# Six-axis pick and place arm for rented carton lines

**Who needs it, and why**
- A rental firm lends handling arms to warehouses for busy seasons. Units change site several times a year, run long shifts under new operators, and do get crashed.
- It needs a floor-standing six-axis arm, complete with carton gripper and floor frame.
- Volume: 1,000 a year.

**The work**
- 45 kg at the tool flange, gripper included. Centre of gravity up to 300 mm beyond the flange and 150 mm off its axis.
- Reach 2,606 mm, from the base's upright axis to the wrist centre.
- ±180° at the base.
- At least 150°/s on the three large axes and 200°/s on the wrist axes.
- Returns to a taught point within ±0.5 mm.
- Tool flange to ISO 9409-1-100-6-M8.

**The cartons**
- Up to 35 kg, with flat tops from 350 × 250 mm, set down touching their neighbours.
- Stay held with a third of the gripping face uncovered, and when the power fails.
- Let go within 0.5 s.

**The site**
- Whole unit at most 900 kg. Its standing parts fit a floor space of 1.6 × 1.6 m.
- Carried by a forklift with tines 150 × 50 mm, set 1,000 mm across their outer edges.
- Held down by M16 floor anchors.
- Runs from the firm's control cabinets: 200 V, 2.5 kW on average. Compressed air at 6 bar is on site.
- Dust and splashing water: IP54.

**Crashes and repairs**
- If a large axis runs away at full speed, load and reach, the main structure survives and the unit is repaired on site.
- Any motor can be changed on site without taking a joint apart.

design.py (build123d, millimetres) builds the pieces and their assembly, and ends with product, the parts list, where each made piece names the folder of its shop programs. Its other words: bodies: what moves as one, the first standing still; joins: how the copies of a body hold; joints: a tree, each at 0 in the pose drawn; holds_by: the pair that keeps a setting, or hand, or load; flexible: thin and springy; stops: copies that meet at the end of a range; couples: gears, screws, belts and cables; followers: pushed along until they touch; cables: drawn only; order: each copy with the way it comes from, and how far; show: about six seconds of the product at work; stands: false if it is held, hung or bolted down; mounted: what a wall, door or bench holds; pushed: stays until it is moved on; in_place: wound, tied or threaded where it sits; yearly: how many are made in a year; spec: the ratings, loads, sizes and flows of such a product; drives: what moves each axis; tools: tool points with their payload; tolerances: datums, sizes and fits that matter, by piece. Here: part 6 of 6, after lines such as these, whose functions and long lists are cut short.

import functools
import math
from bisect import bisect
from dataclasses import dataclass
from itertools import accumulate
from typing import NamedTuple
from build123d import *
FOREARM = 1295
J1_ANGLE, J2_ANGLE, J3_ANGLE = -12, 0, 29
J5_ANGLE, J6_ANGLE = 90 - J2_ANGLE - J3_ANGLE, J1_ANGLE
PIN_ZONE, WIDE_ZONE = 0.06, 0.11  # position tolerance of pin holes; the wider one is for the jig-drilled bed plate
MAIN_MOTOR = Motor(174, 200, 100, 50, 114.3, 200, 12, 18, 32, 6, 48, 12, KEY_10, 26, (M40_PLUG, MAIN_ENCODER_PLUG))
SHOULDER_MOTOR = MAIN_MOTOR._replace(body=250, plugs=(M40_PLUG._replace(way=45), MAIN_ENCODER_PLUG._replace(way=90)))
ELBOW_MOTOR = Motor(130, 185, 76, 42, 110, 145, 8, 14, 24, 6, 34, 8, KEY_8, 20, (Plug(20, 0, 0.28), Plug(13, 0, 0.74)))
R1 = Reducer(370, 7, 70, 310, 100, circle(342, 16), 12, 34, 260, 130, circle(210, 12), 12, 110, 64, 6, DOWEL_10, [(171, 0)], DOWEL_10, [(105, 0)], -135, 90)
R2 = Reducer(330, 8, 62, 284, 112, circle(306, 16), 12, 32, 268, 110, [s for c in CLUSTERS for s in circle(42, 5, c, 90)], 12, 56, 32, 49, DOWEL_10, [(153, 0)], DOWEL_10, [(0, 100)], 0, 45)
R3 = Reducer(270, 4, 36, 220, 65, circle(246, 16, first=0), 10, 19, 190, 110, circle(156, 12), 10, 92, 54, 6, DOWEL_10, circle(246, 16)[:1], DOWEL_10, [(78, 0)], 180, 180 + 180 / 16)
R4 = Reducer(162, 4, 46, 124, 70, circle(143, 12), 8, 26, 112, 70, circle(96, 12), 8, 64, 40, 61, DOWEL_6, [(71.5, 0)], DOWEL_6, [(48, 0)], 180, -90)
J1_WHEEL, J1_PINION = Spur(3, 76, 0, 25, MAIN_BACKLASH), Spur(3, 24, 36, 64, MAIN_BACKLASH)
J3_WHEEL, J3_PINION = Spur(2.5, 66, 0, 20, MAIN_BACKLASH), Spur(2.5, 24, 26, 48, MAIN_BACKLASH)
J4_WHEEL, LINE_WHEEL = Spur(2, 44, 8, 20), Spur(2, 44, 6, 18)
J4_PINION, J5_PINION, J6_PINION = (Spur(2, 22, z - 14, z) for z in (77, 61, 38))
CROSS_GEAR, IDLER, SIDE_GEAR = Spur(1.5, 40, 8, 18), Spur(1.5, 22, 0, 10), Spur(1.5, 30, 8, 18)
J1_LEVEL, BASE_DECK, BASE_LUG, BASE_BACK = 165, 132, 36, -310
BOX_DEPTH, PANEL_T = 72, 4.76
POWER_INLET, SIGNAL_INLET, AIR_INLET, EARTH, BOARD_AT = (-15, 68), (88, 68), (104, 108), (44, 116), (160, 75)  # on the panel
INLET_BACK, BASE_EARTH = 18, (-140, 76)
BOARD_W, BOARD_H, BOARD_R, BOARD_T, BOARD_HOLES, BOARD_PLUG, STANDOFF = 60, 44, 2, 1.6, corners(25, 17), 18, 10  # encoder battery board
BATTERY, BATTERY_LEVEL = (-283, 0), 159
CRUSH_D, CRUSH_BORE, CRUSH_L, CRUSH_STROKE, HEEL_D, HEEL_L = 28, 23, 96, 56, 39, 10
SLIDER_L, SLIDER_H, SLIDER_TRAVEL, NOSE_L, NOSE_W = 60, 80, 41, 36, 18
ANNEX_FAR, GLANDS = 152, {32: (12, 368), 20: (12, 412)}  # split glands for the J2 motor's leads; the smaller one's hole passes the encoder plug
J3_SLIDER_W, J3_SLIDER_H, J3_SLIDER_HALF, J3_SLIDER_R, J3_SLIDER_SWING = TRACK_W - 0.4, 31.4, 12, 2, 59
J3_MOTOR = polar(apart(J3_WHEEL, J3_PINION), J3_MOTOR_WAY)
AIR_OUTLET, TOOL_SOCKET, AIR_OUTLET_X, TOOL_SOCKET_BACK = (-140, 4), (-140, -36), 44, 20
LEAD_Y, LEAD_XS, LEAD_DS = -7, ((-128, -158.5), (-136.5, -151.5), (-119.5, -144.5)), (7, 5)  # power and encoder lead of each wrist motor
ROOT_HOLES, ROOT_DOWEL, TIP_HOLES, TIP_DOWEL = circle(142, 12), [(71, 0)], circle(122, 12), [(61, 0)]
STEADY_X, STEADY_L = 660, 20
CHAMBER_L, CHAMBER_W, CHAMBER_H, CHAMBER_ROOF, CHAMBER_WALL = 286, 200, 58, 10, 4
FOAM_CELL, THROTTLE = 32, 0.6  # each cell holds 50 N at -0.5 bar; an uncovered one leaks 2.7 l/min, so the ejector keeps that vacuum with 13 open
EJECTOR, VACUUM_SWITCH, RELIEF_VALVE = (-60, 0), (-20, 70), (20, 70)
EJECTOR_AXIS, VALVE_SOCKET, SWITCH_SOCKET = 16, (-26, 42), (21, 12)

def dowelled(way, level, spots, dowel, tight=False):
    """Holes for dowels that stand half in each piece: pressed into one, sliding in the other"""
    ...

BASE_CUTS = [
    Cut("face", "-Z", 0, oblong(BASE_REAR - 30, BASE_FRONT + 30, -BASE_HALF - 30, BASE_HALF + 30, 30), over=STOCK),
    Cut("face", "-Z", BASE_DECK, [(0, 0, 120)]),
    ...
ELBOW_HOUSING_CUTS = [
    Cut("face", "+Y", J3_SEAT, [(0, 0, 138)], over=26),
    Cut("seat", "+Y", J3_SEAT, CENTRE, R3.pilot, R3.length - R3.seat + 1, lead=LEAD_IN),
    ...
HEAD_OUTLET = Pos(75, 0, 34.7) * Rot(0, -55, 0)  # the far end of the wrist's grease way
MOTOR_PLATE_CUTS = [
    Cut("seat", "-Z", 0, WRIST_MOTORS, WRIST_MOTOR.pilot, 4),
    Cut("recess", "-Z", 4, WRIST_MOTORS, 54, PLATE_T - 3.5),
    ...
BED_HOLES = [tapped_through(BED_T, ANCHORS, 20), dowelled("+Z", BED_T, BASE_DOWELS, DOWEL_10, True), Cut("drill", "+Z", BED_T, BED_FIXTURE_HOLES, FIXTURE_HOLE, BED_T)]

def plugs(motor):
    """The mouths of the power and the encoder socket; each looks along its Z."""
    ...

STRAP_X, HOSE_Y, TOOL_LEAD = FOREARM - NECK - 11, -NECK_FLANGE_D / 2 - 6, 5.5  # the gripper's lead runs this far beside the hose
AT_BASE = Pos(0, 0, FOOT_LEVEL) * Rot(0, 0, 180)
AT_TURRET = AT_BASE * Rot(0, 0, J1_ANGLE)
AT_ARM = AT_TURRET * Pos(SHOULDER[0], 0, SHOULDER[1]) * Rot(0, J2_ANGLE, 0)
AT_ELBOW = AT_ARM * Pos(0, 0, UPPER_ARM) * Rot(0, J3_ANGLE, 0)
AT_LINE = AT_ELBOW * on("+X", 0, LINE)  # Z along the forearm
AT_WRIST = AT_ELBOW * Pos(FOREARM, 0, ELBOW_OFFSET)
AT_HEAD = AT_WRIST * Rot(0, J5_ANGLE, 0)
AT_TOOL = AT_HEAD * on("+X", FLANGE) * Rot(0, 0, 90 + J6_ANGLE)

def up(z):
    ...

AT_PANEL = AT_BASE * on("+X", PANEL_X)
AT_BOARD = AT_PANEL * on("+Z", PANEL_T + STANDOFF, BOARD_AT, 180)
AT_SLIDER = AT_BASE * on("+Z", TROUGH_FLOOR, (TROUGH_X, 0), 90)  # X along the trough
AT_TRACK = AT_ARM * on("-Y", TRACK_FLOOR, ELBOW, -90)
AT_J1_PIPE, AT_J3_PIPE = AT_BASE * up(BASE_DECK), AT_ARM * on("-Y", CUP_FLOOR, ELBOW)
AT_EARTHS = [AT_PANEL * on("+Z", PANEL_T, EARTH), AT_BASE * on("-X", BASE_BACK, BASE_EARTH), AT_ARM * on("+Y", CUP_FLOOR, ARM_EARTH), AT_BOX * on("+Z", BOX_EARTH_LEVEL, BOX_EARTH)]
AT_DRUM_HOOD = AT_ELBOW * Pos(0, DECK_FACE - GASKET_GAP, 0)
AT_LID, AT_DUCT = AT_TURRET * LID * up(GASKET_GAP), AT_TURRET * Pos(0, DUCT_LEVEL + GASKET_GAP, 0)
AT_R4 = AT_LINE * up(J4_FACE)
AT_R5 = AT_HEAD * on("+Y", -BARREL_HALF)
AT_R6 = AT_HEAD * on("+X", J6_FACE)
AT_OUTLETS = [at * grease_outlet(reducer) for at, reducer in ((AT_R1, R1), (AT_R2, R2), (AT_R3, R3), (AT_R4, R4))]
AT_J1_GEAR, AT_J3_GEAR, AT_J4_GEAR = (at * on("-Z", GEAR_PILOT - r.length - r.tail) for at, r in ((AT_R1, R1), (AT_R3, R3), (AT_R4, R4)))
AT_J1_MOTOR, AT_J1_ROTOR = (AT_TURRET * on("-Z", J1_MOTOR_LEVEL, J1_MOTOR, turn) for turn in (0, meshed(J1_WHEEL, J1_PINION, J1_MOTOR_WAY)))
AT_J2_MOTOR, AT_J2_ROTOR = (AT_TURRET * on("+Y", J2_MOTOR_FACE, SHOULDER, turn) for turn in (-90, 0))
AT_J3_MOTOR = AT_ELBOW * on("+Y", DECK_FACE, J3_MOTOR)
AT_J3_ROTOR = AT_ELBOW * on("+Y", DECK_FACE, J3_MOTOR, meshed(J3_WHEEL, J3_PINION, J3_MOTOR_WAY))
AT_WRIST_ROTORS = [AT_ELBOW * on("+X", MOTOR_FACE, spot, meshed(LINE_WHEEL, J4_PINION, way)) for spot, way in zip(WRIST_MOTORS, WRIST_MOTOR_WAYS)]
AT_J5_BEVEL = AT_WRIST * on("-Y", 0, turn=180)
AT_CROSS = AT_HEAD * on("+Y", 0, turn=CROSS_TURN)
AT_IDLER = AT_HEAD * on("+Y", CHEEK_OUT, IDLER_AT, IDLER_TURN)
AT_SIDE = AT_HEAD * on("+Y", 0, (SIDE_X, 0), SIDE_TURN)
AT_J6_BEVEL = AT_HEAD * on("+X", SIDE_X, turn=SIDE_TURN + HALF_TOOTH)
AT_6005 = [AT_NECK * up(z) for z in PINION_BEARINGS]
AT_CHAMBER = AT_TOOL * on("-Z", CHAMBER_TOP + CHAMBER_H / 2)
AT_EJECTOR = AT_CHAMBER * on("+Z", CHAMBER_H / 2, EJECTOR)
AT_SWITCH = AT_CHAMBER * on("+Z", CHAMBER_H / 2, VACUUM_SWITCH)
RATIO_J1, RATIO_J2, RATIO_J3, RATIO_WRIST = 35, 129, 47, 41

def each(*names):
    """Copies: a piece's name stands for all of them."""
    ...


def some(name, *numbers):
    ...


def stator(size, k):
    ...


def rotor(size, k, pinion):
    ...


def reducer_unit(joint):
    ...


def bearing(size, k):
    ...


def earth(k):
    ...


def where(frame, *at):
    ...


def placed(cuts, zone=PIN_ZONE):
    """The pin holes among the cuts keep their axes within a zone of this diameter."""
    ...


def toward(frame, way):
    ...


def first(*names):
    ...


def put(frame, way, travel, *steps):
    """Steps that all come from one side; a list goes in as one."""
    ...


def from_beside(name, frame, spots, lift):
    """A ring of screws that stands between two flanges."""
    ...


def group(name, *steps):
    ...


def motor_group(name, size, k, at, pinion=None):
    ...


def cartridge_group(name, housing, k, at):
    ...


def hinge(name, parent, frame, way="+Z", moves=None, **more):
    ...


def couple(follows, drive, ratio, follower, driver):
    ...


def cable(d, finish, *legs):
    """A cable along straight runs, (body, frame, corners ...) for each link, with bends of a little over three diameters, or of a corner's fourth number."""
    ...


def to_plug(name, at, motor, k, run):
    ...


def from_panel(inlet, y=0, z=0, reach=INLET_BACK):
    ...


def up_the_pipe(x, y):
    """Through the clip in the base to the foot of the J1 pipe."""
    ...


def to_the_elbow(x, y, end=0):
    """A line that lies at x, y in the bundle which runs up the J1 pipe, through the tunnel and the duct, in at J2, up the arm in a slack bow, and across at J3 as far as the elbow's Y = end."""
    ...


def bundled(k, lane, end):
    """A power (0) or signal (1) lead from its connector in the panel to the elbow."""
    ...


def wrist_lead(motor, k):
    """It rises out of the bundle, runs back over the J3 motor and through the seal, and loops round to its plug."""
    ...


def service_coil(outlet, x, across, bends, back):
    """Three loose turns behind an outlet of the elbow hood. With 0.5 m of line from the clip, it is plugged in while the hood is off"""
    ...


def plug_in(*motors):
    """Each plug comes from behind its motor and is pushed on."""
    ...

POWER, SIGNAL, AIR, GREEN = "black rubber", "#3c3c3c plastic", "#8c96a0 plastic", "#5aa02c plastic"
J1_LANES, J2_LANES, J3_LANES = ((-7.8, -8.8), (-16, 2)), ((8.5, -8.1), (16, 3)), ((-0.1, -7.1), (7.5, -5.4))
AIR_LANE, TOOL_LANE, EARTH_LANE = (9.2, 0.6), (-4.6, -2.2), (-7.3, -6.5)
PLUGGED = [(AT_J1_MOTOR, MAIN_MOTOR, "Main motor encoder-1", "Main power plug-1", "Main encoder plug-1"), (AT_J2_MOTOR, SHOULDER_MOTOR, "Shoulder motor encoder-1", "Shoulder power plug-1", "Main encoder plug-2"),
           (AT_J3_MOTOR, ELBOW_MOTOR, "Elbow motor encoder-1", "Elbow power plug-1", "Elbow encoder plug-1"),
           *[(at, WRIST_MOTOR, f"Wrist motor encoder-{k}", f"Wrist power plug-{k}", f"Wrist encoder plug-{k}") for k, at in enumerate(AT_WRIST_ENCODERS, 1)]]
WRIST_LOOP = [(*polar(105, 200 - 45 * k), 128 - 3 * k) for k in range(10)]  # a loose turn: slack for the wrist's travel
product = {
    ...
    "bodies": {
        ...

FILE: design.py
        "elbow": each("Elbow housing", "J3 reducer case", "J3 case screw", "J3 lip seal", *stator("Elbow", 1), "Elbow motor O-ring", "J3 motor screw", "Harness bracket", "Bracket screw",
                      "Elbow power plug", "Elbow encoder plug", "Wrist power plug", "Wrist encoder plug",
                      "Elbow motor hood", "Elbow hood screw", "Air fitting-2", "J4 reducer case", "J4 case screw", "Motor plate", "Plate dowel", "Plate screw", "Bearing 6001 outer ring-5", *stator("Wrist", 1), *stator("Wrist", 2),
                      *stator("Wrist", 3), *some("Wrist motor ball cage", 1, 2, 4), "Wrist motor O-ring", "Wrist motor screw", "Wrist motor hood", "Wrist hood screw", *some("Grease nipple", 3, 4), *some("Grease plug", 3, 4, 9, 10),
                      "J3 case O-ring", "J4 case O-ring", "J3 dowel-1", "J4 dowel-1", "J3 stop pin", "Harness clip-3", "Clip spacer", "Elbow clip screw", "Elbow clip nut", "Elbow hood gasket", "Lead seal", "Tool socket"),
        "J3 input": each("J3 reducer input", "J3 centre gear", "J3 gear screw"),
        "J3 rotor": rotor("Elbow", 1, "J3 pinion"),
        "J4 input": each("J4 reducer input", "J4 centre gear", "J4 gear screw", "Bearing 6805 outer ring", "Stub lip seal"),
        "J4 rotor": rotor("Wrist", 1, "J4 pinion"),
        "J5 rotor cage": ["Wrist motor ball cage-3"],
        "J5 rotor": rotor("Wrist", 2, "J5 pinion"),
        "J6 rotor front cage": ["Wrist motor ball cage-5"],
        "J6 rotor rear cage": ["Wrist motor ball cage-6"],
        "J6 rotor": rotor("Wrist", 3, "J6 pinion"),
        "forearm": each("Forearm", "J4 reducer carrier", "J4 O-ring", "J4 carrier screw", "Forearm collar", "Forearm O-ring", "Forearm screw", "Wrist O-ring", "Hose strap", "Wrist body", "Wrist screw", "Pinion sleeve", "Sleeve screw", "Bearing 6005 outer ring",
                        "Trunnion", "Trunnion screw", *some("Bearing 6001 outer ring", 1, 2), "Bearing 6812 inner ring", "J5 reducer carrier", "J5 O-ring", "J5 carrier screw", "J4 dowel-2", "Forearm dowel", "J5 dowel", "Tube guide", "J5 pinion lip seal"),
        "J5 tube": each("J5 drive tube", "J5 stub shaft", "J5 bevel pinion", "Large shim", "J5 drive gear", "Gear key-6", "Large circlip", "Bearing 6005 inner ring", "Bearing 6805 inner ring", "Bearing 6801 outer ring",
                        "Pinion needle bearing", "J6 pinion lip seal"),
        "J6 tube bush": each("Steady bush"),
        "J6 tube": each("J6 drive tube", "J6 stub shaft", "J6 bevel pinion", *some("Small shim", 5, 6), "J6 drive gear", "Gear key-5", *some("Small circlip", 5, 6), "Thrust shim", "Steady collar", "Bearing 6801 inner ring", "Bearing 6001 inner ring-5"),
        "J5 input": each("J5 bevel gear", "Wrist reducer input-1", "Gear key-3", "Small circlip-3", *some("Small shim", 3, 9)),
        "head": each("Wrist head", "Wrist reducer case", "Wrist cap", "J5 case screw", "J6 case screw", "Bearing 6812 outer ring", "Side cartridge", "Cartridge screw", *some("Bearing 6001 outer ring", 3, 4),
                     "J5 lip seal", "Wrist case dowel", "Idler axle", "Idler washer", "Idler screw", "Gear cover gasket", "Gear cover", "Gear cover screw", "Wrist case O-ring", "Grease nipple-5", *some("Grease plug", 5, 6)),
        "cross shaft": each("Cross bevel gear-1", "Cross gear", "Gear key-1", "Small circlip-1", *some("Small shim", 1, 7), *some("Bearing 6001 inner ring", 1, 2)),
        "idler": each("Idler gear", "Idler needle bearing"),
        "side shaft": each("Cross bevel gear-2", "Side gear", "Gear key-2", "Small circlip-2", *some("Small shim", 2, 8), *some("Bearing 6001 inner ring", 3, 4)),
        "J6 input": each("J6 bevel gear", "Wrist reducer input-2", "Gear key-4", "Small circlip-4", *some("Small shim", 4, 10)),
        "tool": each("Tool flange", "J6 reducer carrier", "J6 O-ring", "Flange screw", "Tool dowel", "Gripper post", "Tool screw", "Gripper plate", "Post screw", "Gripper spacer", "Chamber screw",
                     "Vacuum chamber", "Chamber gasket", "Chamber end plate", "End plate screw", "Suction foam", "Vacuum ejector", "Vacuum switch", "Relief valve", "J6 dowel")},
    "joins": [
        *[[tube, side, "weld"] for tube in each("Fork tube") for side in each("Side rail")],
        *[[cross, side, "weld"] for cross in each("Cross rail") for side in each("Side rail")],
        *[["Middle rail-1", cross, "weld"] for cross in some("Cross rail", 1, 2)],
        *[[f"Bed leg-{k + 1}", other, "weld"] for k in range(4) for other in (f"Leg sole-{k + 1}", f"Cross rail-{k // 2 + 2}")],
        *[["Bed plate-1", cross, "weld"] for cross in some("Cross rail", 2, 3)],
        *[[f"Rail plug-{k + 1}", f"Side rail-{k // 2 + 1}", "press"] for k in range(4)],
        *[[copy, seat, "press"] for size, k, housing, shaft in (
            (6001, 1, "Trunnion", "Cross bevel gear-1"), (6001, 2, "Trunnion", "Cross bevel gear-1"), (6001, 3, "Side cartridge", "Cross bevel gear-2"), (6001, 4, "Side cartridge", "Cross bevel gear-2"),
            (6005, 1, "Pinion sleeve", "J5 bevel pinion"), (6005, 2, "Pinion sleeve", "J5 bevel pinion"), (6801, 1, "J5 bevel pinion", "J6 bevel pinion"),
            (6801, 2, "J5 bevel pinion", "J6 bevel pinion"), (6801, 3, "J5 stub shaft", "J6 stub shaft"), (6805, 1, "J4 centre gear", "J5 stub shaft")) for copy, seat in zip(bearing(size, k), each(housing, shaft))],
        # Both drive tubes are located at the elbow; the splines at the wrist slide as the warm forearm grows.
        ["Bearing 6001 outer ring-5", "Motor plate-1", "press"], ["Bearing 6812 inner ring-1", "Trunnion-1", "press"],
        ["J5 drive tube-1", "J5 stub shaft-1", "glue"], ["J6 drive tube-1", "J6 stub shaft-1", "glue"],
        *[[f"J{k} dowel-{side}", f"J{k} reducer {part}-1", "press"] for k in (1, 2, 3, 4) for side, part in ((1, "case"), (2, "carrier"))],
        *[[copy, *each(seat), "press"] for name, seat in (
            ("Base dowel", "Bed plate"), ("Forearm dowel-1", "Forearm collar"), ("Forearm dowel-2", "Forearm"), ("J5 dowel", "J5 reducer carrier"), ("J6 dowel", "J6 reducer carrier"), ("Wrist case dowel-1", "Wrist reducer case-1"),
            ("Wrist case dowel-2", "Wrist reducer case-2"), ("J3 stop pin", "J3 reducer case"), ("J1 pipe liner", "J1 cable pipe"), ("J3 pipe liner", "J3 cable pipe"), ("Tube guide", "Forearm"), ("Base bung", "Base"),
            ("Arm bung", "Upper arm"), ("Bush V-ring", "Cable bush"), ("Stub lip seal", "J4 centre gear"), ("J5 pinion lip seal", "Pinion sleeve"), ("J6 pinion lip seal", "J5 bevel pinion"),
            ("Pinion needle bearing", "J5 bevel pinion"), ("J5 lip seal", "Wrist head")) for copy in each(name)],
        *[[tube, "Upper arm-1", "glue"] for tube in each("J3 stop buffer")], ["Lead seal-1", "Elbow motor hood-1", "glue"],
        *[[collar, "J6 drive tube-1", "glue"] for collar in each("Steady collar")],
        ["Motor plate-1", "Elbow housing-1", "glue"], ["Trunnion-1", "Wrist body-1", "glue"], ["Duct plate-1", "Turret-1", "glue"],  # screwed faces, closed with flange sealant
        *[[pin, "Elbow housing-1", "press"] for pin in each("Plate dowel")],
        ["Tool dowel-1", "Tool flange-1", "press"], ["Idler needle bearing-1", "Idler gear-1", "press"], ["J1 lip seal-1", "Turret-1", "press"], ["J3 lip seal-1", "Elbow housing-1", "press"],
        *[[copy, encoder, "snap"] for _, _, encoder, *pair in PLUGGED for copy in pair],
        ["Cable bush-1", "Duct plate-1", "snap"], ["Hose strap-1", "Forearm-1", "tie"], ["Suction foam-1", "Vacuum chamber-1", "glue"]],
    "joints": [
        hinge("J1", "base", AT_BASE * up(J1_LEVEL), moves="turret", range=[-180 - J1_ANGLE, 180 - J1_ANGLE]),
        hinge("J2", "turret", AT_ARM, "+Y", "upper arm", range=[-90 - J2_ANGLE, 90 - J2_ANGLE]),  # further forward the elbow would come down on this low frame
        hinge("J3", "upper arm", AT_ELBOW, "+Y", "elbow", range=[-280 - J3_ANGLE, 160 - J3_ANGLE]),
        hinge("J4", "elbow", AT_R4, moves="forearm", range=[-400, 400]),
        hinge("J5", "forearm", AT_WRIST, "+Y", "head", range=[-125 - J5_ANGLE, 125 - J5_ANGLE]),
        hinge("J6", "head", AT_TOOL, moves="tool", range=[-400 - J6_ANGLE, 400 - J6_ANGLE]),
        {"name": "J1 stop", "type": "slide", "on": "base", "moves": "J1 stop", "at": where(AT_SLIDER, 0, 0, HEEL_D / 2), "axis": toward(AT_SLIDER, "+X"), "range": [-SLIDER_TRAVEL, SLIDER_TRAVEL], "holds_by": "load"},  # the dog pushes it
        hinge("J3 stop", "upper arm", AT_TRACK, range=[-J3_SLIDER_SWING, J3_SLIDER_SWING]),
        hinge("J1 input", "turret", AT_J1_GEAR), hinge("J1 rotor", "turret", AT_J1_ROTOR, "-Z"), hinge("J2 rotor", "turret", AT_J2_ROTOR),
        hinge("J3 input", "elbow", AT_J3_GEAR, "-Z"), hinge("J3 rotor", "elbow", AT_J3_ROTOR),
        hinge("J4 input", "elbow", AT_J4_GEAR, "-Z"), hinge("J4 rotor", "elbow", AT_WRIST_ROTORS[0]),
        hinge("J5 input", "head", AT_R5), hinge("J5 tube", "forearm", AT_6005[0], "-Z"),
        hinge("J5 rotor cage", "elbow", AT_WRIST_ROTORS[1]), hinge("J5 rotor", "J5 rotor cage", AT_WRIST_ROTORS[1]),
        hinge("J6 input", "head", AT_R6), hinge("side shaft", "head", AT_SIDE), hinge("idler", "head", AT_IDLER), hinge("cross shaft", "head", AT_CROSS),
        hinge("J6 tube bush", "forearm", AT_LINE * up(STEADY_X)), hinge("J6 tube", "J6 tube bush", AT_LINE * up(STEADY_X)),
        hinge("J6 rotor front cage", "elbow", AT_WRIST_ROTORS[2]), hinge("J6 rotor rear cage", "J6 rotor front cage", AT_WRIST_ROTORS[2]), hinge("J6 rotor", "J6 rotor rear cage", AT_WRIST_ROTORS[2])],
    "couples": [
        couple("J1 input", "J1", -RATIO_J1, "J1 reducer input", "J1 reducer carrier"),
        couple("J1 rotor", "J1 input", -J1_WHEEL.teeth / J1_PINION.teeth, "J1 pinion", "J1 centre gear"),
        couple("J2 rotor", "J2", RATIO_J2, "J2 reducer input", "J2 reducer carrier"),
        couple("J3 input", "J3", -RATIO_J3, "J3 reducer input", "J3 reducer carrier"),
        couple("J3 rotor", "J3 input", -J3_WHEEL.teeth / J3_PINION.teeth, "J3 pinion", "J3 centre gear"),
        couple("J4 input", "J4", RATIO_WRIST, "J4 reducer input", "J4 reducer carrier"),
        couple("J4 rotor", "J4 input", SPUR := -LINE_WHEEL.teeth / J4_PINION.teeth, "J4 pinion", "J4 centre gear"),
        couple("J5 input", "J5", -RATIO_WRIST, "Wrist reducer input-1", "J5 reducer carrier"),
        couple("J5 tube", "J5 input", 1 / RATIO_WRIST - 1, "J5 bevel pinion", "J5 bevel gear"),  # a mitre pair; the wheel's angle is counted from the head
        couple("J5 rotor cage", "J4", SPUR, "J5 pinion", "J5 drive gear"),
        couple("J5 rotor", "J5 tube", SPUR, "J5 pinion", "J5 drive gear"),
        couple("J6 input", "J6", RATIO_WRIST, "Wrist reducer input-2", "J6 reducer carrier"),
        couple("side shaft", "J6 input", -1, "Cross bevel gear-2", "J6 bevel gear"),
        couple("idler", "side shaft", -SIDE_GEAR.teeth / IDLER.teeth, "Idler gear", "Side gear"),
        couple("cross shaft", "idler", -IDLER.teeth / CROSS_GEAR.teeth, "Cross gear", "Idler gear"),
        couple("J6 tube bush", "J5", 1, "J6 bevel pinion", "Cross bevel gear-1"),
        couple("J6 tube", "cross shaft", 1, "J6 bevel pinion", "Cross bevel gear-1"),
        couple("J6 rotor front cage", "J4", SPUR, "J6 pinion", "J6 drive gear"),
        couple("J6 rotor rear cage", "J6 tube bush", SPUR, "J6 pinion", "J6 drive gear"),
        couple("J6 rotor", "J6 tube", SPUR, "J6 pinion", "J6 drive gear")],
    # The controller ends each range. J1, J2 and J3 meet their hard stops about 3 degrees beyond it.
    "stops": [{"joint": stop, "at": side * end, "between": [f"{stop} slider-1", f"{stop} buffer-{k}"]} for stop, end in (("J1 stop", SLIDER_TRAVEL), ("J3 stop", J3_SLIDER_SWING)) for k, side in ((1, -1), (2, 1))],
    "followers": [{"joint": "J3 stop", "between": ["J3 stop slider-1", "J3 stop pin-1"], "pushed": True}],
    # The J6 motor turns with J4 as well as with J5
    "drives": [{"joint": joint, "by": [f"{size} motor stator-{k}", f"{size} motor rotor-{k}"], "rated": rated, "peak": peak, "speed": speed, "brake": True, **more} for joint, size, k, rated, peak, speed, more in (
        ("J1", "Main", 1, 2600, 6500, 180, {}), ("J2", "Shoulder", 1, 3700, 8500, 180, {}), ("J3", "Elbow", 1, 1240, 3100, 180, {}),
        ("J4", "Wrist", 1, 260, 650, 250, {}), ("J5", "Wrist", 2, 245, 610, 250, {"with": "J4"}), ("J6", "Wrist", 3, 170, 430, 360, {"with": "J5"}))],
    "tools": [{"on": "Tool flange-1", "at": where(AT_TOOL), "payload_kg": 45}],
    # Supply, all from the cabinet, whose two stop contactors cut the amplifier and let the brakes fall:
    #   200 V three-phase, one amplifier axis for each motor, by the power connector. Rated and peak current, contact, core:
    #     J1 35 and 88 A, J2 43 and 100 A, 70 A, 6 mm2 in ETFE; J3 15 and 36 A, 40 A, 2.5 mm2; J4 to J6 6 and 14 A, 16 A, 1 mm2
    #   90 V DC, 0.4 A for each of the six brakes, from the amplifier's brake outputs; in the motors' power leads
    #   5 V, 0.3 A for each of the six encoders, with their serial lines to the amplifier; by the signal connector
    #   6 V, under 1 mA, from the four cells through the battery board to the signal connector; it keeps the encoders' counts
    #   24 V, 0.15 A for the gripper, by the signal connector and the tool socket: two outputs of the controller work the ejector's suction and blow-off valves, and an input reads the vacuum switch
    #   air at 6 bar for the ejector. It sucks with the power off; to let go, the blow-off valve feeds the chamber behind the flap and fills its 2.6 l from -0.5 bar in 0.4 s
    # Earth goes from the power connector to screws in panel, connector box, base and upper arm, and in each power lead to the motor, whose bare flange bonds its link. The base bolts bond the frame.
    # Each motor has its own two leads from the panel. The harness is made up on the bench and threaded from the base, plugs first and one at a time:
    # these plugs, 20 across at most, pass the J1 pipe's 46 and the J3 pipe's 36. The power leads of J1 and J2 go the other way, from the turret down and tail first,
    # and their crimped contacts are then latched into the power connector
    # All are torsion cables for 360 degrees a metre, clamped untwisted in the middle of each range. From clamp to clamp J1 twists 0.65 m or more, J2 0.4 m, J3 1.2 m;
    # the wide clips in the duct and the arm only guide
    "cables": [
        cable(16, POWER, from_panel(POWER_INLET, -26, 8), up_the_pipe(*J1_LANES[0]), ("turret", AT_TURRET, (*J1_LANES[0], 376), (-50, -148, 376)), to_plug("turret", AT_J1_MOTOR, MAIN_MOTOR, 0, 12)),
        cable(7, SIGNAL, from_panel(SIGNAL_INLET, 6, 14), up_the_pipe(*J1_LANES[1]), ("turret", AT_TURRET, (*J1_LANES[1], 394), (-42, -98, 394), (-98, -160, 430), (-220, -160, 430)), to_plug("turret", AT_J1_MOTOR, MAIN_MOTOR, 1, 24)),
        *[cable(d, finish, from_panel(*inlet), up_the_pipe(*J2_LANES[k]), ("turret", AT_TURRET, (*J2_LANES[k], z), (x, -100, z), (x, (AT_TURRET.inverse() * AT_J2_MOTOR * plugs(SHOULDER_MOTOR)[k]).position.Y, z)),
                to_plug("turret", AT_J2_MOTOR, SHOULDER_MOTOR, k, run))
          for k, (d, finish, inlet, (x, z), run) in enumerate(((16, POWER, (POWER_INLET, -26, -8), GLANDS[32], 14), (7, SIGNAL, (SIGNAL_INLET, 6, -14), GLANDS[20], 27)))],
        *[cable(d, finish, *bundled(k, J3_LANES[k], end), ("elbow", AT_ELBOW, (x, end - 50, J3_MOTOR[1])), to_plug("elbow", AT_J3_MOTOR, ELBOW_MOTOR, k, run))
          for k, (d, finish, end, x, run) in enumerate(((9, POWER, -48, 17, 30), (6, SIGNAL, -33, 28, 48)))],
        *[cable(d, finish, *wrist_lead(motor, k)) for motor in range(3) for k, (d, finish) in enumerate(zip(LEAD_DS, (POWER, SIGNAL)))],
        cable(6, AIR, from_panel(AIR_INLET, reach=8), *to_the_elbow(*AIR_LANE, -80), service_coil(AIR_OUTLET, -30, 46, 12, 8)),
        cable(4, SIGNAL, *bundled(1, TOOL_LANE, -62), service_coil(TOOL_SOCKET, -37, -35, 13, TOOL_SOCKET_BACK)),
        cable(5, GREEN, from_panel(POWER_INLET, 46, 3), *to_the_elbow(*EARTH_LANE)[:-2], ("upper arm", AT_EARTHS[2], (0, 0, 36), (0, 0, 8))),
        cable(6, AIR, ("elbow", AT_DRUM_HOOD, (AIR_OUTLET_X + 18, *AIR_OUTLET), (90, *AIR_OUTLET), (170, -135, 175)), ("forearm", AT_LINE, (-95, 0, 330), (HOSE_Y - 2, 0, 480), (HOSE_Y, 0, STRAP_X + 26), (-135, -20, FOREARM - 70)),
              ("tool", AT_CHAMBER, *WRIST_LOOP, (EJECTOR[0] - 5, 130, 98)), ("tool", AT_EJECTOR, (0, 130, EJECTOR_AXIS), (0, 46, EJECTOR_AXIS))),
        cable(4, SIGNAL, ("elbow", AT_DRUM_HOOD, (AIR_OUTLET_X + 13, *TOOL_SOCKET), (88, *TOOL_SOCKET), (172, -135, 169)),
              ("forearm", AT_LINE * Pos(0, -TOOL_LEAD), (-95, 0, 330), (HOSE_Y - 2, 0, 480), (HOSE_Y, 0, STRAP_X + 26), (-135, -20, FOREARM - 76)),
              ("tool", AT_CHAMBER * up(-TOOL_LEAD), *WRIST_LOOP, (EJECTOR[0] + VALVE_SOCKET[0], 130, 98)), ("tool", AT_EJECTOR, (VALVE_SOCKET[0], 130, EJECTOR_AXIS), (*VALVE_SOCKET, EJECTOR_AXIS))),

        cable(4, SIGNAL, ("tool", AT_SWITCH, (0, -9, EJECTOR_AXIS)), ("tool", AT_EJECTOR, (VACUUM_SWITCH[0] - EJECTOR[0], SWITCH_SOCKET[1], EJECTOR_AXIS), (*SWITCH_SOCKET, EJECTOR_AXIS))),
        cable(4, SIGNAL, ("base", AT_BASE, (*BATTERY, BATTERY_LEVEL), (*BATTERY, 105), (-280, 92, 110), (-325, 102, 80)), ("base", AT_BOARD, (-BOARD_PLUG, 0, 36), (-BOARD_PLUG, 0, BOARD_T))),
        cable(4, SIGNAL, ("base", AT_BOARD, (BOARD_PLUG, 0, BOARD_T), (BOARD_PLUG, 0, 26)), ("base", AT_PANEL, (SIGNAL_INLET[0] + 12, SIGNAL_INLET[1], 40), (SIGNAL_INLET[0] + 12, SIGNAL_INLET[1], 18))),
        cable(5, GREEN, ("base", AT_PANEL * Pos(*POWER_INLET), (49, 11, INLET_BACK), (49, 11, 38)), ("base", AT_EARTHS[0], (0, 0, 38 - PANEL_T), (0, 0, 8))),
        cable(5, GREEN, from_panel(POWER_INLET, 43, 11), ("base", AT_PANEL, (0, 104, 48), (-90, 104, 48)), ("base", AT_EARTHS[1], (0, 0, 30), (0, 0, 8))),
        cable(5, GREEN, from_panel(POWER_INLET, 46, -11), ("base", AT_PANEL, (5, 34, 45), (-100, 40, 24)), ("base", AT_EARTHS[3], (0, 0, 28), (0, 0, 8)))],
    "order": [
        first("Fork tube", "Leg sole"), *put(AT_BASE, "+Z", 100, "Bed leg", "Side rail", "Cross rail", "Middle rail", "Bed plate", each("Base dowel")),
        *put(AT_BASE, "+X", 30, some("Rail plug", 1, 3)), *put(AT_BASE, "-X", 30, some("Rail plug", 2, 4)),
        group("J1 gearing", first(*reducer_unit("J1")), *put(AT_OUTLETS[0], "+Z", 20, "Grease plug-7"), *put(AT_BASE, "+Z", 50, "J1 dowel-1", "J1 case O-ring", "J1 centre gear", "J1 gear screw"), *put(AT_BASE, "-Z", 30, "J1 dowel-2")),
        group("foot", first("Base"), *put(AT_BASE, "+Z", 80, "Base bung", "J1 stop buffer", "J1 stop slider", "J1 stop cover", "Stop cover screw", "Buffer set screw")),
        *[group(f"{name} pipe", first(f"{name} cable pipe"), *put(at, "-Z", 30, f"{name} pipe liner-1"), *put(at, "+Z", 30, f"{name} pipe liner-2")) for name, at in (("J1", AT_J1_PIPE), ("J3", AT_J3_PIPE))],
        group("waist", first("Turret"), *put(AT_BASE, "-Z", 340, "J1 lip seal", "@J1 gearing", "J1 case screw", "J1 O-ring", "@foot", "J1 carrier screw", "J1 pipe O-ring", "@J1 pipe", "J1 pipe screw",
                                             "Wide harness clip-1", "Harness clip screw-1")),  # the harness is laid through the base here
        *put(AT_BASE, "+Z", 200, "@waist", "Base bolt"),
        *put(AT_TURRET, "-X", 100, "J1 stop dog", "Dog screw"), *put(AT_BASE, "-X", 150, "Battery case"), *put(AT_BASE, "+Z", 65, "Battery case screw", "Cell"), *put(AT_BASE, "-X", 60, "Battery lid"), *put(AT_BASE, "+Z", 30, "Battery lid screw"),
        motor_group("J1 motor", "Main", 1, AT_J1_ROTOR, "J1 pinion"), *put(AT_BASE, "+Z", 450, "@J1 motor", "J1 motor screw"),
        group("J2 gearing", first(*reducer_unit("J2")), *put(AT_OUTLETS[1], "+Z", 20, "Grease plug-8"), *put(AT_TURRET, "-Y", 70, "J2 dowel-1", "J2 case O-ring"), *put(AT_TURRET, "+Y", 30, "J2 dowel-2")),
        *put(AT_TURRET, "+Y", 300, "@J2 gearing", "J2 case screw", "J2 stop buffer", "J2 stop screw", "Arm O-ring-1"),
        group("arm", first("Upper arm"), *put(AT_ARM, "-Y", 40, "J3 stop buffer", each("Arm bung")[:6]), *put(AT_ARM, "+Y", 30, each("Arm bung")[6:])),
        *put(AT_TURRET, "+Z", 30, ["Grease nipple-1", "Grease plug-1"]), *put(AT_TURRET, "+Y", 200, "@arm", "J2 carrier screw"),
        motor_group("J2 motor", "Shoulder", 1, AT_J2_ROTOR), *put(AT_TURRET, "-Y", 280, ["Grease nipple-2", "Grease plug-2"], "Cable gland", "Power cable gland", "@J2 motor", "J2 motor screw"),

        group("J3 gearing", first(*reducer_unit("J3")), *put(AT_OUTLETS[2], "+Z", 20, "Grease plug-9"), *put(AT_ELBOW, "-Y", 50, "J3 dowel-1", "J3 case O-ring", "J3 centre gear", "J3 gear screw"), *put(AT_ELBOW, "+Y", 40, "J3 dowel-2", "J3 stop pin")),
        group("J4 gear", first("J4 centre gear"), *put(AT_ELBOW, "+X", 30, "Stub lip seal")),
        group("J4 gearing", first(*reducer_unit("J4")), *put(AT_OUTLETS[3], "+Z", 20, "Grease plug-10"), *put(AT_ELBOW, "-X", 100, "J4 dowel-1", "J4 case O-ring", "@J4 gear", "J4 gear screw"), *put(AT_ELBOW, "+X", 30, "J4 dowel-2")),
        motor_group("J3 motor", "Elbow", 1, AT_J3_ROTOR, "J3 pinion"),
        group("elbow", first("Elbow housing"), *put(AT_ELBOW, "-X", 30, each("Plate dowel")), *put(AT_ELBOW, "+Y", 120, "@J3 gearing", "J3 case screw", "Arm O-ring-2", "Grease plug-3"), *put(AT_ELBOW, "-Z", 30, "Grease nipple-3"),
              *put(AT_ELBOW, "-Y", 250, "Grease nipple-4", "J3 lip seal", "@J3 motor", "J3 motor screw"), *put(AT_ELBOW, "+X", 150, "Grease plug-4", "@J4 gearing", "J4 case screw", "J4 O-ring", "Forearm collar", "J4 carrier screw", "Forearm dowel-1")),
        *put(AT_ARM, "-Y", 100, "J3 stop slider", "@elbow"), *put(AT_ARM, "+Y", 240, "J3 carrier screw", "J3 pipe O-ring", "@J3 pipe", "J3 pipe screw"),

        group("J6 line", first("J6 drive tube"), *put(AT_LINE, "-Z", 600, "Steady collar-2", "Steady bush", "Steady collar-1", "J6 stub shaft")),
        group("drive line", first("J5 drive tube"), *put(AT_LINE, "-Z", 60, "J5 stub shaft", bearing(6805, 1)), *put(AT_LINE, "+Z", 1200, "@J6 line"),
              *put(AT_LINE, "-Z", 60, bearing(6801, 3), "Small shim-5"), *put(AT_LINE, "+X", 30, some("Gear key", 5, 6))),
        *put(AT_LINE, "-Z", 1200, "@drive line"), *put(AT_LINE, "+Z", 900, "Forearm O-ring", "Forearm"), *from_beside("Forearm screw", AT_LINE, ROOT_HOLES, 40),
        *put(AT_LINE, "+Z", 70, "Tube guide", "Forearm dowel-2", "Wrist O-ring"),

        *[motor_group(f"J{k + 4} motor", "Wrist", k + 1, AT_WRIST_ROTORS[k], f"J{k + 4} pinion") for k in range(3)],
        *put(AT_ELBOW, "-X", 230, "J5 drive gear", "Large circlip-1", "J6 drive gear", "Small circlip-5", "Thrust shim", bearing(6001, 5), "Motor plate", "Plate screw",
             "@J4 motor", some("Wrist motor screw", 1, 2, 3), "@J5 motor", some("Wrist motor screw", 4, 5, 6), "@J6 motor", some("Wrist motor screw", 7, 8, 9)),

        group("pinions", first("Pinion sleeve"), *put(AT_LINE, "+Z", 130, bearing(6005, 1), "Large shim-1", "J5 bevel pinion", bearing(6801, 2), bearing(6801, 1), "Small shim-6"), *put(AT_LINE, "+Z", 180, "J6 bevel pinion"),
              *put(AT_LINE, "-Z", 110, bearing(6005, 2), "Large shim-2", "Large circlip-2", "J5 pinion lip seal", "Pinion needle bearing", "J6 pinion lip seal", "Small circlip-6")),
        *[group(name, first(gear), *put(at, "+Z", 80, f"Small shim-{k + 2}"), *put(at, "+X", 40, f"Gear key-{k + 2}"), *put(at, "+Z", 80, reducer_unit(f"J{k + 4}"), f"Small shim-{k + 8}", f"Small circlip-{k + 2}"),
                *put(case, side, 70, f"Wrist case dowel-{k}"), *put(case, "-Z", 70, f"Wrist case O-ring-{k}"), *put(case, "+Z", 40, f"J{k + 4} dowel"))
          for name, gear, at, case, side, k in (("J5 gearing", "J5 bevel gear", AT_J5_BEVEL, AT_R5, "+Z", 1), ("J6 gearing", "J6 bevel gear", AT_J6_BEVEL, AT_R6, "-Z", 2))],
        cartridge_group("cross shaft", "Trunnion", 1, AT_CROSS), cartridge_group("side shaft", "Side cartridge", 2, AT_SIDE),
        group("idler", first("Idler gear"), *put(AT_HEAD, "+Y", 20, "Idler needle bearing")),
        group("wrist", first("Wrist body"), *put(AT_WRIST, "-X", 160, "@pinions", "Sleeve screw"), *put(AT_HEAD, "+X", 160, "Wrist head"),
              *put(AT_HEAD, "-Y", 90, "J5 O-ring", "@J5 gearing", "J5 carrier screw", "Wrist cap", "J5 case screw", "Grease nipple-5"),
              *put(AT_HEAD, "+Y", 90, "J5 lip seal", "@cross shaft", "Trunnion screw", "@side shaft", "Cartridge screw", "Cross gear", "Side gear", some("Small shim", 7, 8), some("Small circlip", 1, 2),
                   "Idler axle", "@idler", "Idler washer", "Idler screw", "Gear cover gasket", "Gear cover", "Gear cover screw", "Grease plug-5"), *put(AT_HEAD * HEAD_OUTLET, "+Z", 30, "Grease plug-6"),
              *put(AT_HEAD, "+X", 90, "@J6 gearing", "J6 case screw", "J6 O-ring", "Tool flange", "Flange screw", "Tool dowel")),
        *put(AT_WRIST, "+X", 80, "@wrist"), *from_beside("Wrist screw", AT_LINE, TIP_HOLES, -35),

        group("elbow clip", first("Harness bracket"), *put(AT_ELBOW, "+Z", 70, "Clip spacer", "Harness clip-3", "Elbow clip screw"), *put(AT_ELBOW, "-Z", 30, "Elbow clip nut")),
        group("elbow hood", first("Elbow motor hood"), *put(AT_ELBOW, "+X", 30, "Air fitting-2", "Tool socket"), *put(AT_ELBOW, "+Y", 40, "Lead seal")),
        # The harness is threaded on and plugged in here, before the covers close; the lead seal is slit to take its leads
        *plug_in(*PLUGGED),
        *put(AT_ELBOW, "-Y", 260, "@elbow clip", "Bracket screw", "Elbow hood gasket", "@elbow hood", "Elbow hood screw"), *put(AT_ELBOW, "-X", 320, "Wrist motor hood"), *put(AT_ELBOW, "+X", 90, "Wrist hood screw"),
        *put(AT_ARM, "+Y", 90, *earth(3), "Wide harness clip-3", "Harness clip-2", some("Harness clip screw", 3, 5), "Top cover gasket", "Arm top cover", "Top cover screw", "Low cover gasket", "Arm low cover", "Low cover screw"),
        group("duct plate", first("Duct plate"), *put(AT_ARM, "+Y", 40, "Cable bush"), *put(AT_ARM, "-Y", 30, "Bush V-ring")),
        *put(AT_ARM, "+Y", 90, "@duct plate", "Duct plate screw", "Harness clip-1", "Wide harness clip-2", some("Harness clip screw", 2, 4), "Duct gasket", "Cable duct", "Duct screw"),
        *put(AT_LID, "+Z", 160, "Turret hood gasket", "Turret hood", "Turret hood screw"),
        group("panel", first("Connector panel"), *put(AT_PANEL, "-Z", 40, ["Power connector", "Signal connector"], "Connector screw", "Air fitting-1"), *put(AT_PANEL, "+Z", 40, *earth(1), "Standoff", "Battery board", "Board screw")),
        *put(AT_BASE, "-X", 110, *earth(2), "Box gasket-1", "Connector box", "Earth washer-4", "Earth terminal-4", "Box earth screw", "Box gasket-2", "@panel", "Panel screw"),

        group("suction head", first("Vacuum chamber"), *put(AT_CHAMBER, "+Z", 40, "Vacuum ejector", "Vacuum switch", "Relief valve"), *put(AT_CHAMBER, "+X", 40, "Chamber gasket-1", "Chamber end plate-1", some("End plate screw", 1, 2, 3, 4)),
              *put(AT_CHAMBER, "-X", 40, "Chamber gasket-2", "Chamber end plate-2", some("End plate screw", 5, 6, 7, 8)), *put(AT_CHAMBER, "-Z", 40, "Suction foam")),
        *put(AT_TOOL, "+Z", 160, "Gripper post", "Tool screw", "Gripper plate", "Post screw", "Gripper spacer", "@suction head"), *put(AT_TOOL, "-Z", 70, "Chamber screw"),
        {"put": ["Hose strap-1"], "in_place": "tied"}],
    "show": [
        {"move": {"J2": -4, "J3": -14, "J5": 18}, "seconds": 0.8},
        {"move": {"J1": 95, "J6": 90, "J2": 10, "J3": -18, "J5": 8}, "seconds": 1.2},
        {"move": {"J2": 30, "J3": -8, "J5": -22}, "seconds": 0.9},
        {"move": {"J2": 30}, "seconds": 0.5},
        {"move": {"J2": 5, "J3": -25, "J5": 20}, "seconds": 0.8},
        {"move": {"J1": 40, "J2": -5, "J3": -35, "J4": 90, "J5": -110, "J6": 0}, "seconds": 1.1},
        {"move": {"J1": 0, "J2": 0, "J3": 0, "J4": 0, "J5": 0}, "seconds": 1.2}],
    # Slots take up the scatter in a pin's distance from its pilot or fellow pin
    "tolerances": {
        "Bed plate": placed(BED_HOLES, WIDE_ZONE), "Base": placed(BASE_CUTS), "Elbow housing": placed(ELBOW_HOUSING_CUTS), "Motor plate": placed(MOTOR_PLATE_CUTS),
        **{f"J{k} reducer case": placed([dowelled("-Z", -r.seat, r.case_dowels, r.case_dowel)]) for k, r in enumerate((R1, R2, R3, R4), 1)},
        **{f"J{k} reducer carrier": placed([dowelled("+Z", 0, r.carrier_dowels, r.carrier_dowel)]) for k, r in enumerate((R1, R2, R3, R4), 1)},
    },
    "stands": False,
    "mounted": each("Fork tube", "Leg sole"),  # each tube by four floor anchors, each sole by two
    # IP54: the gear rooms have O-rings and lip seals, the cable rooms gaskets, bungs and a V-ring; the wrist motors and their plugs are sealed units under an open hood
    "spec": {"grams": 838000, "volts": 200, "watts": 2500, "ip": 54, "mates": [["Tool flange-1", "PCD 100"]],
             "loads": [{"on": "Tool flange-1", "newtons": 441, "way": [0, 0, -1], "at": where(AT_TOOL)}],
             "flows": [{"of": "air", "in": where(AT_CHAMBER, 0, 20, -CHAMBER_H / 2 + 1), "out": where(AT_EJECTOR, 0, -72, 16), "bore": 0.8 * THROTTLE}]},
}
